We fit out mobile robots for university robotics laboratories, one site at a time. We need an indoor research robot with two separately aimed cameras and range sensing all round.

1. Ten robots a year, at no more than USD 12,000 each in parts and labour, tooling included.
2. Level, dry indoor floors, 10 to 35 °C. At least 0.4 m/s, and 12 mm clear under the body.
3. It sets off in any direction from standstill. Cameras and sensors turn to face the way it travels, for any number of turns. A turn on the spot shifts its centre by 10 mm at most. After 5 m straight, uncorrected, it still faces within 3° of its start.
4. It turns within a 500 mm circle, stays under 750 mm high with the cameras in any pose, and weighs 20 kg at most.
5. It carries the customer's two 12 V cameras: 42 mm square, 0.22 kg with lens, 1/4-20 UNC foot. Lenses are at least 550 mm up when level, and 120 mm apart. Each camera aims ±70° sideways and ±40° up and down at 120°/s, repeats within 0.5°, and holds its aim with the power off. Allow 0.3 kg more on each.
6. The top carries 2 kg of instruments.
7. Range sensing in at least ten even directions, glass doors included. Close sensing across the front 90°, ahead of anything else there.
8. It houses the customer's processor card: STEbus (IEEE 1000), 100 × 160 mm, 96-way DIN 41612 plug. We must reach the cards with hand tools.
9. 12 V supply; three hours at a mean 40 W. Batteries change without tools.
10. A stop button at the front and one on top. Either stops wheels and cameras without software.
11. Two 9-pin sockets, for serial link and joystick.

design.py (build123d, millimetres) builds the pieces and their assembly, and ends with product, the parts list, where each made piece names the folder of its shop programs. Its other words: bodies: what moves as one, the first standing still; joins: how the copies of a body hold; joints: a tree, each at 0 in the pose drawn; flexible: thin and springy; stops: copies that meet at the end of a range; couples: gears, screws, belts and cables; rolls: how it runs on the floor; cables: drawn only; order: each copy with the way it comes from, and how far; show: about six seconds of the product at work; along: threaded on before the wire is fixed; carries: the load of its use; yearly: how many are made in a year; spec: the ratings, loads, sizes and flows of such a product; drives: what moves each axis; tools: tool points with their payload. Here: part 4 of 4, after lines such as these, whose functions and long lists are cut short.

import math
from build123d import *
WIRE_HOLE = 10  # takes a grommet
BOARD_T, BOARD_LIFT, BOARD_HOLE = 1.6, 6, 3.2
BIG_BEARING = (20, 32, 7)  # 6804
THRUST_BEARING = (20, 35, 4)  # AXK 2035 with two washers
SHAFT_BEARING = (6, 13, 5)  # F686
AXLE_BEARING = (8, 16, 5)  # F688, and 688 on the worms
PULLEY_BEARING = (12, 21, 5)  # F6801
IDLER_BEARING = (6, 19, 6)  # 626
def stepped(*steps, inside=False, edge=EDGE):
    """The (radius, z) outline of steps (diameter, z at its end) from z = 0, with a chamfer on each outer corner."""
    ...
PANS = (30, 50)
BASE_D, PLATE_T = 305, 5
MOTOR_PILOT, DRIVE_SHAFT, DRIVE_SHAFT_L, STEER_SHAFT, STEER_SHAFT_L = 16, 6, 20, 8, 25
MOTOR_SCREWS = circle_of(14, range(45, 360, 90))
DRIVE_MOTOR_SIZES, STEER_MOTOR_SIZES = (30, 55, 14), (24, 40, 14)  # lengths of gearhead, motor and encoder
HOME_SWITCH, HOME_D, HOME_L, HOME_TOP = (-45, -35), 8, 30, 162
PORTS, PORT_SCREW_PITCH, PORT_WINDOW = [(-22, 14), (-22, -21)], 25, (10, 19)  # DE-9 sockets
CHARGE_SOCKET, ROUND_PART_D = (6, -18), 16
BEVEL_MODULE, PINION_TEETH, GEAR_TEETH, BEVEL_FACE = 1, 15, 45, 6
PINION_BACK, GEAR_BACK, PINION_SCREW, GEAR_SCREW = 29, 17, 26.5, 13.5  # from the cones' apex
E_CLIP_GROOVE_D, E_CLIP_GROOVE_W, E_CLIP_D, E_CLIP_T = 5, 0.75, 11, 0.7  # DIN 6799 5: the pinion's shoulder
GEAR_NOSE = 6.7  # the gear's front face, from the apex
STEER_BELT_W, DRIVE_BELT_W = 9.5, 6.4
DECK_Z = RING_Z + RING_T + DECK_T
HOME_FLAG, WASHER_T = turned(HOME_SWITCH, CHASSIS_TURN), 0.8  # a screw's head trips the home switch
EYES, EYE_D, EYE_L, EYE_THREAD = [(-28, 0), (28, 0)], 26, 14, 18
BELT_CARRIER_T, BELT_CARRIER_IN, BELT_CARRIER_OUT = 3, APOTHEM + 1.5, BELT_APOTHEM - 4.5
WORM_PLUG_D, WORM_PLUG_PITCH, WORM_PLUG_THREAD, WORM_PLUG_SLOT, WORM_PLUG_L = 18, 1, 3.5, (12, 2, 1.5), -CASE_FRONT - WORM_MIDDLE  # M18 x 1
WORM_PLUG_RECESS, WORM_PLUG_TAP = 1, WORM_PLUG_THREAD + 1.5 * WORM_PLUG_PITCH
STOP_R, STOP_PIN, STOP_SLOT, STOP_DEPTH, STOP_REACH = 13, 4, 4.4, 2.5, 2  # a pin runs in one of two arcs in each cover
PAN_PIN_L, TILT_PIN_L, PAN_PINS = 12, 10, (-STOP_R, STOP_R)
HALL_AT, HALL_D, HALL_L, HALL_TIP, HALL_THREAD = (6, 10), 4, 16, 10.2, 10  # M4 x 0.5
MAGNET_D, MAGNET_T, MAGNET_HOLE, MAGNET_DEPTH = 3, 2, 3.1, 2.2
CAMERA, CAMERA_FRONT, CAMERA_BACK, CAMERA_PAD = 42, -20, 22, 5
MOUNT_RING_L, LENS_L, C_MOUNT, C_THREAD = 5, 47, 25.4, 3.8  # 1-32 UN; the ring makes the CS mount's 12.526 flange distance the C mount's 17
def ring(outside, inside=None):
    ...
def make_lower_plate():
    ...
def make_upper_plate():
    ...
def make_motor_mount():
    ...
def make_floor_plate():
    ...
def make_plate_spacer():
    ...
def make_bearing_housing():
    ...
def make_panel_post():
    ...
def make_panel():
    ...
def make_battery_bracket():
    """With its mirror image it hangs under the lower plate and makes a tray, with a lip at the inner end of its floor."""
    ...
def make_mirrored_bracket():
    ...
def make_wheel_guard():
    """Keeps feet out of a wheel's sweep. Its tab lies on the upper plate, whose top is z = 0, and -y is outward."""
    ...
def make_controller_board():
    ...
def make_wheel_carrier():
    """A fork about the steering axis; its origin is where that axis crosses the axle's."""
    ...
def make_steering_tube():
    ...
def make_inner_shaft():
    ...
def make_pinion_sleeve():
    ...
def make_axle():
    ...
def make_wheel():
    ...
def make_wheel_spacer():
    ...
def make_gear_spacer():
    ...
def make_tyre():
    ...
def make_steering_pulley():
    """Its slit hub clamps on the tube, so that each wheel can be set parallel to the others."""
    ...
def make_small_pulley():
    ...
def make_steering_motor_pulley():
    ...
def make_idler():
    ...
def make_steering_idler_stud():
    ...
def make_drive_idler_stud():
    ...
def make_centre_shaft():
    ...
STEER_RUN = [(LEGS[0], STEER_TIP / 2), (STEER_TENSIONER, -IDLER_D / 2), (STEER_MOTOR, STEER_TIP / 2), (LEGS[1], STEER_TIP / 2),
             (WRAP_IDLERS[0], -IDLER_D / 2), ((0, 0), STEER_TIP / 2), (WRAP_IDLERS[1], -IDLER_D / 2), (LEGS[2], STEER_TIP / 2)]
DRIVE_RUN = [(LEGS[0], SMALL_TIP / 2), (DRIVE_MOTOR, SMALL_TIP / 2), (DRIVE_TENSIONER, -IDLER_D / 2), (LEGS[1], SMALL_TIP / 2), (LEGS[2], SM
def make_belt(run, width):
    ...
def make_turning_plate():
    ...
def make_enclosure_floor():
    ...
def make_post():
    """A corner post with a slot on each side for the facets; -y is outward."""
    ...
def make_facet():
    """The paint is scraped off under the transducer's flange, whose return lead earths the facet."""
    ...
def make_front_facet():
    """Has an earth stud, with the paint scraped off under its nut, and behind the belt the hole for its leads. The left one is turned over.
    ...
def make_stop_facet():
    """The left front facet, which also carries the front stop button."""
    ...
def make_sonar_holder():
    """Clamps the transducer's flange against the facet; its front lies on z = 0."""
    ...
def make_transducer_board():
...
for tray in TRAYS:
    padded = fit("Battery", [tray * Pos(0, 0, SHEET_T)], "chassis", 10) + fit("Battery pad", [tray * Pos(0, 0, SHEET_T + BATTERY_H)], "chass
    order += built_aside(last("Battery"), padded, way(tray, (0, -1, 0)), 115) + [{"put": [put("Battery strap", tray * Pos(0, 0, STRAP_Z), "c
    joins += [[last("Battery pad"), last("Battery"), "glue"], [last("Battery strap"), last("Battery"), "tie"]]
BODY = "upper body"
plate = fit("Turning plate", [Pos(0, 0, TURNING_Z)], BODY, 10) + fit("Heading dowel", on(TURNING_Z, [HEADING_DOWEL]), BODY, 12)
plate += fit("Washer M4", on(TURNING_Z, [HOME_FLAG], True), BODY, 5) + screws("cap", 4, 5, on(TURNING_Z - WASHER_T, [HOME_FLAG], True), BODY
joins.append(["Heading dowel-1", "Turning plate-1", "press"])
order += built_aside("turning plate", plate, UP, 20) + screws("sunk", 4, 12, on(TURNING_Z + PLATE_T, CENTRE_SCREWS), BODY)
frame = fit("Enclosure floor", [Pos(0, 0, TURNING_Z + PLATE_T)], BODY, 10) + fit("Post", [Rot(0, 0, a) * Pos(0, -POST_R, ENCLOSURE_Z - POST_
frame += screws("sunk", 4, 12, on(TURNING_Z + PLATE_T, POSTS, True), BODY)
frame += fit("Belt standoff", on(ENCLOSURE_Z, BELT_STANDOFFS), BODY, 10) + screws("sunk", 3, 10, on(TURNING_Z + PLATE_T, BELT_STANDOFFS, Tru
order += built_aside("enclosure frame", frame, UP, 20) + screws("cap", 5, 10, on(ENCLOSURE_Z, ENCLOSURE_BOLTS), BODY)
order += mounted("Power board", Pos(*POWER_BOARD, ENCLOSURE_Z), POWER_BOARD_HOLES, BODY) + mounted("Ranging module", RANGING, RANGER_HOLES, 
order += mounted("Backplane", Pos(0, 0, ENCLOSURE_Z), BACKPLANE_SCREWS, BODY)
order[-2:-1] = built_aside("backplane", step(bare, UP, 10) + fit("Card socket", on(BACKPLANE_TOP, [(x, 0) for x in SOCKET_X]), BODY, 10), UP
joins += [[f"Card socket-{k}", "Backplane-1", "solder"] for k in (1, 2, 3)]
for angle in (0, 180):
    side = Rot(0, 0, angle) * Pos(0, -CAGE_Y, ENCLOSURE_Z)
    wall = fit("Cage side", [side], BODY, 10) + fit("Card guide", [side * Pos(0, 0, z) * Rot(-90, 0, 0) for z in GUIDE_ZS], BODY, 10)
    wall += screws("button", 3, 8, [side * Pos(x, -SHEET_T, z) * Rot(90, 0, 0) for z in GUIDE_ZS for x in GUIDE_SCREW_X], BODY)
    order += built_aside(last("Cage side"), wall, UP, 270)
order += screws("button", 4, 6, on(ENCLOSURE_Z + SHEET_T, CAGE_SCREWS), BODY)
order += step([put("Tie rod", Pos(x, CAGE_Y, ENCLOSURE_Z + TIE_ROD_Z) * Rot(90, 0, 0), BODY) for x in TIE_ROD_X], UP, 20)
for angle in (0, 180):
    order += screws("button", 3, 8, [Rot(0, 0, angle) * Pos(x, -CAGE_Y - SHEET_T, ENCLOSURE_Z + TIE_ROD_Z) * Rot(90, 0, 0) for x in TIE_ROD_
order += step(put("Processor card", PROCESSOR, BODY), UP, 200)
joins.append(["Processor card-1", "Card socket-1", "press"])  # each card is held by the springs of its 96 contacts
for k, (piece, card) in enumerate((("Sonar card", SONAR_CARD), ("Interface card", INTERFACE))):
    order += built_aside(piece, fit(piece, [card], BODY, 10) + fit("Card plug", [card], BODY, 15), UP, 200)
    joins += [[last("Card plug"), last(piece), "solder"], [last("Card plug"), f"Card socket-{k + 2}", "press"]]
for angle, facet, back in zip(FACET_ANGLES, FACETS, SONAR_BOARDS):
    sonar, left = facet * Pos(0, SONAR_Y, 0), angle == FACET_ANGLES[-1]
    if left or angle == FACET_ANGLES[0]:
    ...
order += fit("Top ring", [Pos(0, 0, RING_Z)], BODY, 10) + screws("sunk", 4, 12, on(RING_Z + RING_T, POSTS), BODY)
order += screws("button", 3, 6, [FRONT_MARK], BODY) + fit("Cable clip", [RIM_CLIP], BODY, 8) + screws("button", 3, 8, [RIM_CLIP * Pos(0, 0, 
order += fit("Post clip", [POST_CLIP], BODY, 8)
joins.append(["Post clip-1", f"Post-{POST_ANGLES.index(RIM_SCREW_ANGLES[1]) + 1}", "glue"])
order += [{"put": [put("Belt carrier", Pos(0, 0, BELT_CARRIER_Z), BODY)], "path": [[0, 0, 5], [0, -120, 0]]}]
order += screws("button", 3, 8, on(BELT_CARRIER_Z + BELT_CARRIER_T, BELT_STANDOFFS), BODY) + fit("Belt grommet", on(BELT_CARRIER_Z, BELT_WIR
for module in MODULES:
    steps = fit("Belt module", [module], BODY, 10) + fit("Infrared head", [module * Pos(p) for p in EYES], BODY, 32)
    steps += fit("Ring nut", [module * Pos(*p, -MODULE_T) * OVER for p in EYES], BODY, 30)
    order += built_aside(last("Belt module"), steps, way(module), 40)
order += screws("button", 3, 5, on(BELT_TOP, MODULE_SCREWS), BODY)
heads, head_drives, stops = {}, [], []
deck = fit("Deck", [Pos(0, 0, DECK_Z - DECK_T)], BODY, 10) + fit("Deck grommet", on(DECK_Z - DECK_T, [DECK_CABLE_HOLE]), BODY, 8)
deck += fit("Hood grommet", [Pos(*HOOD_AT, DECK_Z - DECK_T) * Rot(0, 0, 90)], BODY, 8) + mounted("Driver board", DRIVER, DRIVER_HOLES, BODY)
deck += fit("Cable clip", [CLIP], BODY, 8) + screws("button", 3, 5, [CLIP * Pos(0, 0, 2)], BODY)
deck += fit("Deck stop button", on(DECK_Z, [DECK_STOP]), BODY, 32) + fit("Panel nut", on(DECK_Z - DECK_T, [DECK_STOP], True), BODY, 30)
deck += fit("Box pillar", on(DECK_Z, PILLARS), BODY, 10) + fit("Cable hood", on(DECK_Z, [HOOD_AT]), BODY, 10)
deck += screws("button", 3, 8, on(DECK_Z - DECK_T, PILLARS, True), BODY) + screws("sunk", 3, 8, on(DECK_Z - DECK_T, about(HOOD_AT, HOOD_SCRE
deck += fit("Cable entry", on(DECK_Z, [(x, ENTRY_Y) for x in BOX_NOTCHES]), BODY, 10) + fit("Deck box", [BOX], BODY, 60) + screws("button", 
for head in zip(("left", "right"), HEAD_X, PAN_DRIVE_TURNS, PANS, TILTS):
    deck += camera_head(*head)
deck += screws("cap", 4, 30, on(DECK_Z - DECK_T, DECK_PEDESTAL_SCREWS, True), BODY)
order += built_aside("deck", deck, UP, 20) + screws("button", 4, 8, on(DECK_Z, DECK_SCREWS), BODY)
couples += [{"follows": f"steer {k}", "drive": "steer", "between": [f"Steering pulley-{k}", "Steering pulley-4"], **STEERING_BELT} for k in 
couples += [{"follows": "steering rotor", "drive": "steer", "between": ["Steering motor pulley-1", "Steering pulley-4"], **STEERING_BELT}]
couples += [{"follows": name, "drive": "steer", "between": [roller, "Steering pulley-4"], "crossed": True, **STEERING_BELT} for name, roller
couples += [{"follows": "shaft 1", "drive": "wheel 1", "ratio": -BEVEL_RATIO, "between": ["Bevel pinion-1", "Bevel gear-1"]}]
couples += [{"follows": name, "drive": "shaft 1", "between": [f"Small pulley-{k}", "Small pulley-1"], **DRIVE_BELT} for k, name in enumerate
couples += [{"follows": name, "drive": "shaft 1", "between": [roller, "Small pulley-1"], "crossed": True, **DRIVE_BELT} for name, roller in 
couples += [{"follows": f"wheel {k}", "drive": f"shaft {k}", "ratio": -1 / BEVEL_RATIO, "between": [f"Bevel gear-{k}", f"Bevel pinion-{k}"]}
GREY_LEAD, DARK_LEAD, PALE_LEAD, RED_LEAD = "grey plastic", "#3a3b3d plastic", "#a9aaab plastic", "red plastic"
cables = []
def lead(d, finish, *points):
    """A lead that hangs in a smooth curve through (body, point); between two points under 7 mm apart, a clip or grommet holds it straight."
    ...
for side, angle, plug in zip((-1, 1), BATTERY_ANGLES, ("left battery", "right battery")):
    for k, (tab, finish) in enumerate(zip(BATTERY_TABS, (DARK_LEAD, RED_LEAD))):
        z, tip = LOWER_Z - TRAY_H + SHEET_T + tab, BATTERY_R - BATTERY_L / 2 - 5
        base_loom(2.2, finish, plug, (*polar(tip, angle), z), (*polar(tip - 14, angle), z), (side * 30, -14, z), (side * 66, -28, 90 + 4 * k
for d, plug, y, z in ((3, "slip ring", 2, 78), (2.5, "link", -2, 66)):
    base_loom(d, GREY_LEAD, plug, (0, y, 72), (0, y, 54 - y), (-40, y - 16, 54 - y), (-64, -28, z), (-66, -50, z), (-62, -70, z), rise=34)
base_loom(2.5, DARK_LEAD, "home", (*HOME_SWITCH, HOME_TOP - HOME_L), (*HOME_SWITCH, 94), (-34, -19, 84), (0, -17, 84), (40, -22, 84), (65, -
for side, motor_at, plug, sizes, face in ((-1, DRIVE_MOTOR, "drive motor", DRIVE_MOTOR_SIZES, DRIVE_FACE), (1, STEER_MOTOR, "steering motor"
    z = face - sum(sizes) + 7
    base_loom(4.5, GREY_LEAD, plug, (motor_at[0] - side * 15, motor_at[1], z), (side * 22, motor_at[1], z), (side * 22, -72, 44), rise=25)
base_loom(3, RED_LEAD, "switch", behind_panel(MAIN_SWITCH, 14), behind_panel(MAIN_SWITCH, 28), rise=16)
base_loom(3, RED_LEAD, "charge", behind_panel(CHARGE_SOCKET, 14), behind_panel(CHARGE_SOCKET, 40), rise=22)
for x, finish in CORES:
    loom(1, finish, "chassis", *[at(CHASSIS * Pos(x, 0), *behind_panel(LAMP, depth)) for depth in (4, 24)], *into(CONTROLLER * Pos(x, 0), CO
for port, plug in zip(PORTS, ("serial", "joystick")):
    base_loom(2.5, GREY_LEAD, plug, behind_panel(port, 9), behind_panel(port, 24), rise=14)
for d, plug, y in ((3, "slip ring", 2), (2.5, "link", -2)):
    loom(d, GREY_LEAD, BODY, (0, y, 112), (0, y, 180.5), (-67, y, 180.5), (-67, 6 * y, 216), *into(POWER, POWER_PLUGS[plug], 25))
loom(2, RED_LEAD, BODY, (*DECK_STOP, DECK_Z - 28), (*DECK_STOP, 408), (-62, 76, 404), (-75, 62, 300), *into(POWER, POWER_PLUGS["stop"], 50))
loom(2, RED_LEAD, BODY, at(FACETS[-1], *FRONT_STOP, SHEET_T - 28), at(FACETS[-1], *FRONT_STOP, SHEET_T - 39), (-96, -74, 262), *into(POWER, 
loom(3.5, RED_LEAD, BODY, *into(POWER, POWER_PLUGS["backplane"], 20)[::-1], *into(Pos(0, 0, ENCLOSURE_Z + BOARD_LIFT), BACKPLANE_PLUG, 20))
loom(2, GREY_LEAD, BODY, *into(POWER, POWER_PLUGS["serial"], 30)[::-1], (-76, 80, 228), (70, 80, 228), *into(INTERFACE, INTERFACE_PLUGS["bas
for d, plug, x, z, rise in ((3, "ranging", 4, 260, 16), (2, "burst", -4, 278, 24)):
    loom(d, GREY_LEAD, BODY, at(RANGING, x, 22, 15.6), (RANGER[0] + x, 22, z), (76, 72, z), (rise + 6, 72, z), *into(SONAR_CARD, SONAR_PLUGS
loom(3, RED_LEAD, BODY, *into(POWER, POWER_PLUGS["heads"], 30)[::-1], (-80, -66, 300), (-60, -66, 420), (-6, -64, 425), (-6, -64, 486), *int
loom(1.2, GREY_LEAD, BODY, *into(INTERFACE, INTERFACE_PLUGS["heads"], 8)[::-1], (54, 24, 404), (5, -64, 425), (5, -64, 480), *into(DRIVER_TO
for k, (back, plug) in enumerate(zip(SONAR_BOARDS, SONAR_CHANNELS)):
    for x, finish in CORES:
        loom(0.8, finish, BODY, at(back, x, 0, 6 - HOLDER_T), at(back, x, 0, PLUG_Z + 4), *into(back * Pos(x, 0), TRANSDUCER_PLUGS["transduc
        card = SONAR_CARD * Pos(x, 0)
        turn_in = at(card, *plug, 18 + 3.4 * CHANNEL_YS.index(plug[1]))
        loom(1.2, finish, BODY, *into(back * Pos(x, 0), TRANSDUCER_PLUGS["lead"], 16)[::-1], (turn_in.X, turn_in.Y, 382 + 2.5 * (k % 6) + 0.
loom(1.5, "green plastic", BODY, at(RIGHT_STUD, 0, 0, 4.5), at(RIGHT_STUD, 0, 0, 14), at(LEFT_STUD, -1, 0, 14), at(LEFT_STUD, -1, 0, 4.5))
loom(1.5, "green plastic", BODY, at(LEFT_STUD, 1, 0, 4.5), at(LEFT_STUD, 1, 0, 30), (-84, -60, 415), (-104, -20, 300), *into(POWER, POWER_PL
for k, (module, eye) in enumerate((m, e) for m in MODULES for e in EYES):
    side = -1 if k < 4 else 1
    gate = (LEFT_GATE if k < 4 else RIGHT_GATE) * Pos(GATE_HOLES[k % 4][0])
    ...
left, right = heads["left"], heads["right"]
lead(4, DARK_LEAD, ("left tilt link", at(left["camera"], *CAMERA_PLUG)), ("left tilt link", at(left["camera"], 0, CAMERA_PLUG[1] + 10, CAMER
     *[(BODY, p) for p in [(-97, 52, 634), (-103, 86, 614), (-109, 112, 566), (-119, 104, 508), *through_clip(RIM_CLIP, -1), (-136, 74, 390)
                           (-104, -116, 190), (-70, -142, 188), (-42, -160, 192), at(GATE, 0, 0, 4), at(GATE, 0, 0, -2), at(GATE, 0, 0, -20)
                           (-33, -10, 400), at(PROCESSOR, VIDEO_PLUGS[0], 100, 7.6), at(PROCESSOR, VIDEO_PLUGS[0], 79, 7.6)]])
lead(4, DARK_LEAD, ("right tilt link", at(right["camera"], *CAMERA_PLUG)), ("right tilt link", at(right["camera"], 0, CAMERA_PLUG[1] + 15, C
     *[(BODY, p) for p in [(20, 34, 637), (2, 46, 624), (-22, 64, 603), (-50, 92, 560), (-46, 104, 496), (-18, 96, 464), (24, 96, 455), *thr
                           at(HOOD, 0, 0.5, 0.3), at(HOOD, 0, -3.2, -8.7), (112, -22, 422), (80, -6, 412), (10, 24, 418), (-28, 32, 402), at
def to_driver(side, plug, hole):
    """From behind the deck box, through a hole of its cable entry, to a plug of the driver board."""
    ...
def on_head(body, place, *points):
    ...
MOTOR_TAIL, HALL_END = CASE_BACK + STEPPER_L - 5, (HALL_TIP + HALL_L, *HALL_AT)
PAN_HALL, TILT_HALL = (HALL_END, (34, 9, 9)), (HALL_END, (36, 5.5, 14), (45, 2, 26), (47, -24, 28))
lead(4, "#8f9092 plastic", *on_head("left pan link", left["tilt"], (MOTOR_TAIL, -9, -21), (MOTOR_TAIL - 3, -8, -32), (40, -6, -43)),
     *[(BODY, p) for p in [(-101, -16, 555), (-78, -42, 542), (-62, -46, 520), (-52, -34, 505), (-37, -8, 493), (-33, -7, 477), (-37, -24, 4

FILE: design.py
lead(4, DARK_LEAD, *on_head("right pan link", right["tilt"], (MOTOR_TAIL, -28, 21), (MOTOR_TAIL - 2, -30, 34)),
     *[(BODY, p) for p in [(64, 102, 512), (48, 104, 480), (34, 66, 466), (32, 10, 462), (35, -28, 459)]], *to_driver(1, "right tilt", 0))
lead(3, DARK_LEAD, *on_head(BODY, left["pan"], (MOTOR_TAIL - 14, -19, -21), (MOTOR_TAIL - 16, -16, -30)),
     *[(BODY, p) for p in [(-106, -4, 453), (-84, -30, 453), (-54, -36, 453)]], *to_driver(-1, "left pan", 1))
lead(3, PALE_LEAD, *on_head(BODY, right["pan"], (MOTOR_TAIL, -40, 4), (MOTOR_TAIL + 4, -50, 3)),
     *[(BODY, p) for p in [(148, -56, 486), (144, -60, 475), (127, -58, 472), (103, -56, 476), (84, -44, 469), (61, -38, 461)]], *to_driver(1, "right pan", 3))
lead(3, DARK_LEAD, *on_head(BODY, left["pan"], *PAN_HALL), *[(BODY, p) for p in [(-106, -16, 480), (-90, -27, 461), (-52, -30, 456)]], *to_driver(-1, "left pan", 2))
lead(3, DARK_LEAD, *on_head(BODY, right["pan"], *PAN_HALL), *[(BODY, p) for p in [(104, 16, 480), (90, 4, 459), (81, -34, 456), (58, -39, 456)]], *to_driver(1, "right pan", 2))
lead(3, DARK_LEAD, *on_head("left pan link", left["tilt"], *TILT_HALL), *[(BODY, p) for p in [(-44, 70, 495), (-34, 36, 464), (-35, -28, 459)]], *to_driver(-1, "left tilt", 3))
lead(3, DARK_LEAD, *on_head("right pan link", right["tilt"], *TILT_HALL), *[(BODY, p) for p in [(61, 84, 510), (52, 88, 482), (44, 56, 464), (40, 10, 460), (40, -28, 458)]], *to_driver(1, "right tilt", 1))


def copies(piece, part):
    return [place * part for place in places[piece]]


def fasteners(piece):
    return copies(piece, screw(*screw_sizes[piece]))


if __name__ == "__main__":
    assembly = Compound(children=[
        *copies("Lower plate", make_lower_plate()),  # Lower plate
        *copies("Bearing housing", make_bearing_housing()),  # Bearing housing
        *copies("Bearing 6804 inner ring", inner_ring(BIG_BEARING)),  # Bearing 6804 inner ring
        *copies("Bearing 6804 outer ring", outer_ring(BIG_BEARING)),  # Bearing 6804 outer ring

        *copies("Base grommet", grommet(WIRE_HOLE, PLATE_T)),  # Base grommet
        *copies("Plate spacer", make_plate_spacer()),  # Plate spacer
        *copies("Steering idler stud", make_steering_idler_stud()),  # Steering idler stud
        *copies("Washer M4", tube(4.3, 9, WASHER_T)),  # Washer M4
        *copies("Tensioner bolt", hexagon_bolt(4, 12, 7, 2.8)),  # Tensioner bolt
        *copies("Idler", make_idler()),  # Idler
        *copies("Bearing 626 inner ring", inner_ring(IDLER_BEARING)),  # Bearing 626 inner ring
        *copies("Bearing 626 outer ring", outer_ring(IDLER_BEARING)),  # Bearing 626 outer ring
        *copies("Steering motor", gearmotor(STEER_MOTOR_SIZES, STEER_SHAFT)),  # Steering motor
        *copies("Steering motor shaft", motor_shaft(STEER_SHAFT, STEER_SHAFT_L)),  # Steering motor shaft
        *copies("Steering motor pulley", make_steering_motor_pulley()),  # Steering motor pulley
        *copies("Panel post", make_panel_post()),  # Panel post
        *copies("Steering tube", make_steering_tube()),  # Steering tube
        *copies("Bearing F686 inner ring", inner_ring(SHAFT_BEARING)),  # Bearing F686 inner ring
        *copies("Bearing F686 outer ring", outer_ring(SHAFT_BEARING, flange=True)),  # Bearing F686 outer ring
        *copies("Inner shaft", make_inner_shaft()),  # Inner shaft
        *copies("Shaft clip", make_shaft_clip()),  # Shaft clip
        *copies("Pinion sleeve", make_pinion_sleeve()),  # Pinion sleeve
        *copies("Bevel pinion", bevel_gear(PINION_TEETH, GEAR_TEETH, SHAFT_BEARING[0], 12, PINION_BACK, PINION_SCREW)),  # Bevel pinion
        *copies("Wheel carrier", make_wheel_carrier()),  # Wheel carrier
        *copies("Bevel gear", bevel_gear(GEAR_TEETH, PINION_TEETH, AXLE_BEARING[0], 20, GEAR_BACK, GEAR_SCREW, GEAR_NOSE)),  # Bevel gear
        *copies("Gear spacer", make_gear_spacer()),  # Gear spacer
        *copies("Wheel spacer", make_wheel_spacer()),  # Wheel spacer
        *copies("Bearing F688 inner ring", inner_ring(AXLE_BEARING)),  # Bearing F688 inner ring
        *copies("Bearing F688 outer ring", outer_ring(AXLE_BEARING, flange=True)),  # Bearing F688 outer ring
        *copies("Axle", make_axle()),  # Axle
        *copies("Key", make_key()),  # Key
        *copies("Wheel", make_wheel()),  # Wheel
        *copies("Tyre", make_tyre()),  # Tyre
        *copies("Wheel washer", tube(3.2, 12, 1)),  # Wheel washer
        *copies("Thrust washer", tube(THRUST_BEARING[0] + 0.3, THRUST_BEARING[1], 1)),  # Thrust washer
        *copies("Thrust cage", tube(THRUST_BEARING[0] + 0.06, THRUST_BEARING[1], THRUST_BEARING[2] - 1)),  # Thrust cage
        *copies("Steering pulley", make_steering_pulley()),  # Steering pulley
        *copies("Steering belt", make_belt(STEER_RUN, STEER_BELT_W)),  # Steering belt
        *copies("Upper plate", make_upper_plate()),  # Upper plate
        *copies("Wheel guard", make_wheel_guard()),  # Wheel guard
        *copies("Bearing F6801 inner ring", inner_ring(PULLEY_BEARING)),  # Bearing F6801 inner ring
        *copies("Bearing F6801 outer ring", outer_ring(PULLEY_BEARING, flange=True)),  # Bearing F6801 outer ring
        *copies("Motor mount", make_motor_mount()),  # Motor mount
        *copies("Drive idler stud", make_drive_idler_stud()),  # Drive idler stud
        *copies("Drive motor", gearmotor(DRIVE_MOTOR_SIZES, DRIVE_SHAFT)),  # Drive motor
        *copies("Drive motor shaft", motor_shaft(DRIVE_SHAFT, DRIVE_SHAFT_L)),  # Drive motor shaft
        *copies("Home switch", ring(stepped((HOME_D, HOME_L)))),  # Home switch
        *copies("Home switch nut", nut(HOME_D, 13, 3)),  # Home switch nut
        *copies("Small pulley", make_small_pulley()),  # Small pulley
        *copies("Drive belt", make_belt(DRIVE_RUN, DRIVE_BELT_W)),  # Drive belt
        *copies("Centre shaft", make_centre_shaft()),  # Centre shaft
        *copies("Slip ring", make_slip_ring()),  # Slip ring
        *copies("Slip ring rotor", ring(stepped((SLIP_RING_ROTOR, 32)))),  # Slip ring rotor
        *copies("Rotor sleeve", tube(*ROTOR_SLEEVE)),  # Rotor sleeve
        *copies("Board spacer", tube(BOARD_HOLE, 6, BOARD_LIFT)),  # Board spacer
        *copies("Controller board", make_controller_board()),  # Controller board
        *copies("Panel", make_panel()),  # Panel
        *copies("Serial port", make_port()),  # Serial port
        *copies("Stop button", make_stop_button()),  # Stop button
        *copies("Charging socket", make_charge_socket()),  # Charging socket
        *copies("Panel nut", nut(ROUND_PART_D, 19, 3)),  # Panel nut
        *copies("Main switch", make_toggle_switch()),  # Main switch
        *copies("Switch nut", nut(6, 8, 2)),  # Switch nut
        *copies("Power lamp", make_lamp()),  # Power lamp
        *copies("Floor plate", make_floor_plate()),  # Floor plate
        *copies("Battery bracket", make_battery_bracket()),  # Battery bracket
        *copies("Mirrored bracket", make_mirrored_bracket()),  # Mirrored bracket
        *copies("Battery", make_battery()),  # Battery
        *copies("Battery strap", make_battery_strap()),  # Battery strap
        *copies("Battery pad", make_battery_pad()),  # Battery pad
        *copies("Turning plate", make_turning_plate()),  # Turning plate
        *copies("Heading dowel", dowel(10)),  # Heading dowel
        *copies("Enclosure floor", make_enclosure_floor()),  # Enclosure floor
        *copies("Post", make_post()),  # Post
        *copies("Belt standoff", make_belt_standoff()),  # Belt standoff
        *copies("Power board", make_power_board()),  # Power board
        *copies("Ranging module", make_ranging_module()),  # Ranging module
        *copies("Backplane", make_backplane()),  # Backplane
        *copies("Card socket", make_card_socket()),  # Card socket
        *copies("Cage side", make_cage_side()),  # Cage side
        *copies("Card guide", make_card_guide()),  # Card guide
        *copies("Tie rod", make_tie_rod()),  # Tie rod
        *copies("Processor card", make_processor_card()),  # Processor card
        *copies("Sonar card", make_sonar_card()),  # Sonar card
        *copies("Card plug", make_card_plug()),  # Card plug
        *copies("Interface card", make_interface_card()),  # Interface card
        *copies("Front facet", make_front_facet()),  # Front facet
        *copies("Stop facet", make_stop_facet()),  # Stop facet
        *copies("Gate grommet", make_gate_grommet()),  # Gate grommet
        *copies("Nut M3", nut(3, 5.5, 2.4)),  # Nut M3
        *copies("Transducer", make_transducer()),  # Transducer
        *copies("Sonar holder", make_sonar_holder()),  # Sonar holder
        *copies("Transducer board", make_transducer_board()),  # Transducer board
        *copies("Facet", make_facet()),  # Facet
        *copies("Top ring", make_top_ring()),  # Top ring
        *copies("Cable clip", make_cable_clip()),  # Cable clip
        *copies("Post clip", make_post_clip()),  # Post clip
        *copies("Belt carrier", make_belt_carrier()),  # Belt carrier
        *copies("Belt grommet", grommet(WIRE_HOLE, BELT_CARRIER_T)),  # Belt grommet
        *copies("Belt module", make_belt_module()),  # Belt module
        *copies("Infrared head", make_infrared_head()),  # Infrared head
        *copies("Ring nut", nut(EYE_THREAD, 24, 4)),  # Ring nut
        *copies("Deck", make_deck()),  # Deck
        *copies("Deck grommet", oval_grommet(*DECK_CABLE_SLOT)),  # Deck grommet
        *copies("Hood grommet", oval_grommet(*HOOD_SLOT)),  # Hood grommet
        *copies("Driver board", make_driver_board()),  # Driver board
        *copies("Deck stop button", make_stop_button()),  # Deck stop button
        *copies("Box pillar", make_box_pillar()),  # Box pillar
        *copies("Cable hood", make_cable_hood()),  # Cable hood
        *copies("Cable entry", make_cable_entry()),  # Cable entry
        *copies("Deck box", make_deck_box()),  # Deck box
        *copies("Gear case", make_gear_case()),  # Gear case
        *copies("Gear cover", make_gear_cover()),  # Gear cover
        *copies("Pan shaft", make_pan_shaft()),  # Pan shaft
        *copies("Worm wheel", make_worm_wheel()),  # Worm wheel
        *copies("Stepper", make_stepper()),  # Stepper
        *copies("Stepper shaft", make_stepper_shaft()),  # Stepper shaft
        *copies("Worm", make_worm()),  # Worm
        *copies("Bearing 688 inner ring", inner_ring(AXLE_BEARING)),  # Bearing 688 inner ring
        *copies("Bearing 688 outer ring", outer_ring(AXLE_BEARING)),  # Bearing 688 outer ring
        *copies("Worm plug", make_worm_plug()),  # Worm plug
        *copies("Home magnet", ring(stepped((MAGNET_D, MAGNET_T), edge=0.15))),  # Home magnet
        *copies("Pan stop pin", dowel(PAN_PIN_L)),  # Pan stop pin
        *copies("Tilt stop pin", dowel(TILT_PIN_L)),  # Tilt stop pin
        *copies("Hall switch", ring(stepped((HALL_D, HALL_L)))),  # Hall switch
        *copies("Hall switch nut", nut(HALL_D, 6, 2)),  # Hall switch nut
        *copies("Tilt shaft", make_tilt_shaft()),  # Tilt shaft
        *copies("Yoke leg", make_yoke_leg()),  # Yoke leg
        *copies("Camera", make_camera()),  # Camera
        *copies("Mount ring", make_mount_ring()),  # Mount ring
        *copies("Lens", make_lens()),  # Lens
        *copies("Yoke bar", make_yoke_bar()),  # Yoke bar
        *copies("Camera screw", screw("cap", 6.35, 9.5)),  # Camera screw
        *copies("Pedestal", make_pedestal()),  # Pedestal
        *fasteners("Button screw M3x12"),  # Button screw M3x12
        *fasteners("Button screw M3x5"),  # Button screw M3x5
        *fasteners("Button screw M3x6"),  # Button screw M3x6
        *fasteners("Button screw M3x8"),  # Button screw M3x8
        *fasteners("Button screw M4x10"),  # Button screw M4x10
        *fasteners("Button screw M4x12"),  # Button screw M4x12
        *fasteners("Button screw M4x6"),  # Button screw M4x6
        *fasteners("Button screw M4x8"),  # Button screw M4x8
        *fasteners("Cap screw M3x12"),  # Cap screw M3x12
        *fasteners("Cap screw M3x25"),  # Cap screw M3x25
        *fasteners("Cap screw M3x50"),  # Cap screw M3x50
        *fasteners("Cap screw M4x30"),  # Cap screw M4x30
        *fasteners("Cap screw M4x5"),  # Cap screw M4x5
        *fasteners("Cap screw M5x10"),  # Cap screw M5x10
        *fasteners("Countersunk screw M3x10"),  # Countersunk screw M3x10
        *fasteners("Countersunk screw M3x8"),  # Countersunk screw M3x8
        *fasteners("Countersunk screw M4x12"),  # Countersunk screw M4x12
        *fasteners("Set screw M3x3"),  # Set screw M3x3
        *fasteners("Set screw M3x6"),  # Set screw M3x6
        *fasteners("Set screw M4x10"),  # Set screw M4x10
        *fasteners("Set screw M4x6"),  # Set screw M4x6
    ])

ALUMINIUM, SHEET, STEEL, ACETAL = "aluminium 6061-T6", "aluminium 5052-H32", "free-cutting steel 11SMnPb30", "acetal (POM)"
ANODISED = "#46474a anodised aluminium"
DARK, BLACK, PALE = "#46474a paint", "#303133 paint", "#a4a5a6 paint"


def made(material, finish, *names, **more):
    return {name: {"folder": name.lower().replace(" ", "_"), "material": material, "finish": finish, **more} for name in names}


def bought(what, finish, material, grams, *threads):
    return {"bought": what, "finish": finish, "material": material, "grams": grams, **({"threads": list(threads)} if threads else {})}


def thread(male, d, pitch, start, end):
    return {"male": male, "d": d, "pitch": pitch, "from": list(start), "to": list(end)}


def along_z(male, d, pitch, z0, z1, point=(0, 0)):
    return thread(male, d, pitch, (*point, z0), (*point, z1))


def gearmotor_pieces(name, what, grams):
    return {name: bought(what, "#737476 paint", "steel", grams, *[along_z(False, 3, 0.5, 0, -7, p) for p in MOTOR_SCREWS]), f"{name} shaft": bought(what, "steel", "steel", 8)}


def bearing_pieces(name, what, grams):
    return {f"{name} {race} ring": bought(what, "steel", "bearing steel 100Cr6", share * grams) for race, share in (("inner", 0.3), ("outer", 0.7))}


THRUST = "AXK 2035 needle thrust bearing with AS 2035 washers"
SLIP_RING_NAME = "capsule slip ring, 12 ways, 2 A each"
STEPPER_NAME = "stepper motor NEMA 17 x 47, 12 V drive, 1.2 A, 2.4 ohm, 4.5 mH, 0.4 N m, through-hole mounting"
INCH_32, INCH_20 = 25.4 / 32, 25.4 / 20

product = {
    "name": "Synchronous-drive research robot with sonar ring and stereo cameras",
    "yearly": 10,
    "pieces": {
        **made(ALUMINIUM, ANODISED, "Steering pulley", "Steering motor pulley", "Small pulley", "Idler", "Lower plate", "Upper plate", "Floor plate", "Plate spacer", "Bearing housing",
               "Panel post", "Wheel carrier", "Wheel", "Turning plate", "Enclosure floor", "Top ring", "Deck", "Belt carrier", "Belt standoff", "Cable hood", "Pedestal",
               "Motor mount", "Gear cover", "Yoke leg", "Yoke bar"),
        **made(ALUMINIUM, ANODISED, "Gear case", threads=[thread(False, WORM_PLUG_D, WORM_PLUG_PITCH, spot(WORM_PLUG_FACE, 0, 0, 0), spot(WORM_PLUG_FACE, 0, 0, -WORM_PLUG_TAP))]),
        **made(ALUMINIUM, ANODISED, "Worm plug", threads=[along_z(True, WORM_PLUG_D, WORM_PLUG_PITCH, WORM_PLUG_L - WORM_PLUG_THREAD, WORM_PLUG_L)]),
        **made(ALUMINIUM, "#55565a anodised aluminium", "Post"),
        **made(ALUMINIUM, "aluminium", "Tie rod", "Box pillar"),
        **made(SHEET, DARK, "Facet", "Front facet", "Stop facet"),
        **made(SHEET, BLACK, "Panel"),
        **made(SHEET, "#56575a paint", "Deck box", "Battery bracket", "Mirrored bracket", "Wheel guard"),
        **made(SHEET, PALE, "Belt module"),
        **made(SHEET, "aluminium", "Cage side"),
        **made(STEEL, "blackened steel", "Steering tube", "Centre shaft", "Steering idler stud", "Drive idler stud"),
        **made("steel C45", "blackened steel", "Inner shaft", "Axle", "Worm", "Pan shaft", "Tilt shaft"),
        **made("brass C360", "brass", "Pinion sleeve", "Wheel spacer", "Gear spacer"),
        **made("phosphor bronze", "bronze", "Worm wheel"),
        **made(ACETAL, "white plastic", "Card guide"),
        **made(ACETAL, "black plastic", "Sonar holder"),
        **made("rubber NR", "#97989a rubber", "Tyre"),
        **made("FR4", "black", "Controller board"),
        **made("FR4", "green", "Transducer board", "Backplane", "Interface card", "Sonar card", "Power board", "Driver board"),
        **{name: {"bought": f"{SCREW_KINDS[kind][1]} M{d}x{length}"} for name, (kind, d, length) in screw_sizes.items()},
        "Nut M3": {"bought": "ISO4032 M3"},
        "Washer M4": {"bought": "ISO7089 M4"},
        "Tensioner bolt": {"bought": "ISO4017 M4x12"},
        "Heading dowel": {"bought": "ISO2338 4x10"},
        "Pan stop pin": {"bought": f"ISO2338 {STOP_PIN}x{PAN_PIN_L}"},
        "Tilt stop pin": {"bought": f"ISO2338 {STOP_PIN}x{TILT_PIN_L}"},
        "Shaft clip": {"bought": f"DIN6799 {E_CLIP_GROOVE_D}"},
        "Home magnet": {"bought": f"MAGNET {MAGNET_D}x{MAGNET_T}"},
        "Main switch": bought("miniature toggle switch, 28 V 6 A, M6 bush", "steel", "brass", 5, along_z(True, 6, 0.75, 0, 7)),
        "Switch nut": bought("bush nut M6 x 0.75", "steel", "brass", 0.4, along_z(False, 6, 0.75, 0, 2)),
        "Power lamp": {"bought": "LED 5"},
        **{f"Bearing {size} {race} ring": {"bought": f"BEARING {size}"} for size in (6804, 626, 688) for race in ("inner", "outer")},
        **bearing_pieces("Bearing F686", "F686ZZ flanged ball bearing 6 x 13 x 5", 3),
        **bearing_pieces("Bearing F688", "F688ZZ flanged ball bearing 8 x 16 x 5", 4.5),
        **bearing_pieces("Bearing F6801", "F6801ZZ flanged ball bearing 12 x 21 x 5", 7),
        "Thrust washer": bought(THRUST, "steel", "bearing steel 100Cr6", 5),
        "Thrust cage": bought(THRUST, "steel", "bearing steel 100Cr6", 10),
        "Bevel pinion": bought("hardened steel bevel gear, module 1, 15 teeth, bore 6", "blackened steel", "steel C45", 8, thread(False, 3, 0.5, (6, 0, PINION_SCREW), (2.5, 0, PINION_SCREW))),
        "Bevel gear": bought("hardened steel bevel gear, module 1, 45 teeth, bore 8", "steel", "steel C45", 47, thread(False, 3, 0.5, (10, 0, GEAR_SCREW), (3.5, 0, GEAR_SCREW))),
        "Key": bought("parallel key DIN 6885 A 2 x 2 x 6", "steel", "steel C45", 0.2),
        "Wheel washer": bought("large washer 3.2 x 12 x 1", "zinc steel", "steel", 0.8),
        "Steering belt": bought("toothed belt 420 XL 037, polyurethane with steel cords", "black rubber", "TPU", 25),
        "Drive belt": bought("toothed belt 340 XL 025, polyurethane with steel cords", "black rubber", "TPU", 14),
        **gearmotor_pieces("Drive motor", "DC planetary gear motor 12 V 25 W, 10:1, 6 mm shaft on ball bearings, with 500-line encoder", 390),
        **gearmotor_pieces("Steering motor", "DC planetary gear motor 12 V 12 W, 200:1, 8 mm shaft on ball bearings, with 500-line encoder", 320),
        "Home switch": bought("inductive proximity switch M8 x 1, range 2 mm, 10 to 30 V, NPN", "steel", "stainless steel 303", 12, along_z(True, HOME_D, 1, 0, HOME_L)),
        "Home switch nut": bought("lock nut M8 x 1", "steel", "brass", 2, along_z(False, HOME_D, 1, 0, 3)),
        "Slip ring": bought(SLIP_RING_NAME, "black plastic", "PC", 25),
        "Slip ring rotor": bought(SLIP_RING_NAME, "black plastic", "PC", 8),
        "Rotor sleeve": bought("silicone tube 7.5 x 14.5, 8 long", "black rubber", "silicone", 1.1),
        "Battery": bought("lithium iron phosphate battery 12.8 V 6 Ah, 10 A, with protection circuit, 90 x 70 x 101", "#56575a plastic", "ABS", 800),
        "Battery strap": {**bought("nylon hook-and-loop cinch strap, 16 x 450", "#56575a plastic", "PA6", 6), "flexible": True},
        "Battery pad": bought("self-adhesive foam pad 60 x 80 x 3", "black foam", "foam", 1),
        "Board spacer": bought("nylon spacer 3.2 x 6 x 6", "white plastic", "PA6", 0.15),
        "Serial port": bought("D-sub DE-9 socket with M3 clinch nuts", "steel", "steel", 8, *[along_z(False, 3, 0.5, 0, -5, (0, end * PORT_SCREW_PITCH / 2)) for end in (-1, 1)]),
        **{name: bought(f"latching emergency stop switch, 16 mm, 1 NC, 24 V 3 A{cap}", finish, "PC", 16, along_z(True, ROUND_PART_D, 1, 0, -10))
           for name, cap, finish in (("Stop button", "", "#6a6b6d plastic"), ("Deck stop button", ", red", "red plastic"))},
        "Charging socket": bought("3-pole round panel socket, 16 mm, 5 A", "steel", "zinc", 14, along_z(True, ROUND_PART_D, 1, 0, -10)),

        "Panel nut": bought("panel nut M16 x 1", "steel", "brass", 3, along_z(False, ROUND_PART_D, 1, 0, 3)),
        "Transducer": bought("electrostatic ultrasonic transducer, series 600, 50 kHz", "#8b8c8e paint", "stainless steel 304", 8),
        "Ranging module": bought("sonar ranging module, series 6500, 6 V", "green", "FR4", 20),
        "Processor card": bought("STEbus (IEEE 1000) 68020 processor card with two-input frame grabber, Eurocard, 5 V 5 W", "green", "FR4", 190),
        "Card socket": bought("DIN 41612 type C socket, 96 ways", "grey plastic", "PBT-GF30", 14),
        "Card plug": bought("DIN 41612 type C plug, 96 ways, angled", "grey plastic", "PBT-GF30", 12),
        "Infrared head": bought("infrared proximity sensor M18 x 1, 12 V, NPN", "#a4a5a6 plastic", "PBT-GF30", 25, along_z(True, EYE_THREAD, 1, 0, -22)),
        "Gate grommet": bought("split five-lead grommet for a 16 mm hole", "black rubber", "rubber", 1),
        "Deck grommet": bought("split oval grommet for a 34 x 12 slot in 3 mm plate", "black rubber", "rubber", 0.9),
        "Hood grommet": bought("split oval grommet for a 20 x 12 slot in 3 mm plate", "black rubber", "rubber", 0.5),
        "Cable entry": bought("split four-lead entry grommet for a 20 x 14 notch", "black rubber", "rubber", 1.6),
        "Cable clip": bought("nylon P-clip for a 4 mm cable", "black plastic", "PA6", 0.3),
        "Post clip": bought("self-adhesive nylon clip for a 4 mm cable, 8 wide", "black plastic", "PA6", 0.3),
        "Base grommet": bought("split grommet for a 10 mm hole in 5 mm plate", "black rubber", "rubber", 0.4),
        "Belt grommet": bought("split grommet for a 10 mm hole in 3 mm plate", "black rubber", "rubber", 0.3),
        "Ring nut": bought("ring nut M18 x 1", "black plastic", "PA6", 1, along_z(False, EYE_THREAD, 1, 0, 4)),
        "Stepper": bought(STEPPER_NAME, DARK, "steel", 270),
        "Stepper shaft": bought(STEPPER_NAME, "steel", "steel", 60),
        "Hall switch": bought("Hall switch M4 x 0.5, 5 V, operates at 10 mT", "steel", "stainless steel 303", 1.5, along_z(True, HALL_D, 0.5, 0, HALL_L)),
        "Hall switch nut": bought("sensor lock nut M4 x 0.5", "steel", "brass", 0.3, along_z(False, HALL_D, 0.5, 0, 2)),
        "Camera": bought("monochrome CCD video camera, 12 V 2 W, CS mount", DARK, "aluminium A380", 130, along_z(False, 6.35, INCH_20, 0, 8),
                         thread(False, C_MOUNT, INCH_32, (0, CAMERA_FRONT, OPTICAL_Z), (0, CAMERA_FRONT + 6, OPTICAL_Z))),
        "Mount ring": bought("C to CS mount adapter ring, 5 mm, 1-32 UN", "chrome", "brass", 14, along_z(True, C_MOUNT, INCH_32, 0, -4), along_z(False, C_MOUNT, INCH_32, MOUNT_RING_L, 0.7)),
        "Lens": bought("C mount lens, 8 mm, f/1.4", DARK, "aluminium 6061-T6", 75, along_z(True, C_MOUNT, INCH_32, 0, -C_THREAD)),
        "Camera screw": bought("socket cap screw 1/4-20 UNC x 3/8", "steel", "steel", 5, along_z(True, 6.35, INCH_20, 0, -9.5)),
    },
    "bodies": bodies,
    "joins": joins,
    "joints": joints,
    "stops": stops,
    "couples": couples,
    "rolls": {"along": [0, -1, 0], "wheels": [[f"wheel {k}", f"Tyre-{k}"] for k in (1, 2, 3)], "driven_by": "wheel 1"},
    # Roll, for all three wheels: 0.068 N m x 10 x 3 x 0.75; its peak pulls 82 N on seven belt teeth of 15 N each. It would tip at 1.7 m/s2, so the controller keeps to 1 m/s2.
    # Steering: 0.03 N m x 200 x 0.55; its peak is the current limit that suits ten belt teeth of 23 N each.
    # Heads: 0.17 N m at 750 rpm, or 0.26 at rest, x 30 x 0.41; the worms lock themselves. Each move ends from the same side, which takes up their 0.29 degree of backlash.
    # The heads clear each other at any tilt while both pans are within 60 degrees of ahead and 50 of each other; beyond that the controller keeps to a table of clear poses.
    "drives": [{"joint": "wheel 1", "by": ["Drive motor-1", "Drive motor shaft-1"], "rated": 1.5, "peak": 3, "speed": 700, "with": "steer", "brake": False},
               {"joint": "steer", "by": ["Steering motor-1", "Steering motor shaft-1"], "rated": 3, "peak": 4.5, "speed": 90, "brake": False}, *head_drives],
    "tools": [{"on": "Deck-1", "at": [0, 80, DECK_Z], "payload_kg": 2},
              *[{"on": f"Camera-{k + 1}", "at": spot(head["camera"], 0, 0, OPTICAL_Z), "payload_kg": 0.3} for k, head in enumerate(heads.values())]],
    "carries": [{"on": ["Deck-1"], "newtons": 20}],
    "cables": cables,
    "order": order,
    "show": [{"move": {"left pan": -PANS[0], "right pan": -PANS[1], "left tilt": 20, "right tilt": 25}, "seconds": 1},
             {"move": {"wheel 1": 540}, "seconds": 1.5},
             {"move": {"steer": 90, "wheel 1": 570}, "seconds": 1.2},
             {"move": {"left pan": -100, "right pan": -120, "left tilt": -40, "right tilt": -35}, "seconds": 1.2},
             {"move": {"steer": 0, "wheel 1": 540, "left pan": 0, "right pan": 0, "left tilt": 0, "right tilt": 0}, "seconds": 1.3}],
    "spec": {"size": [None, None, 650], "grams": 18000, "volts": 12, "watts": 40, "run_hours": 3},
}
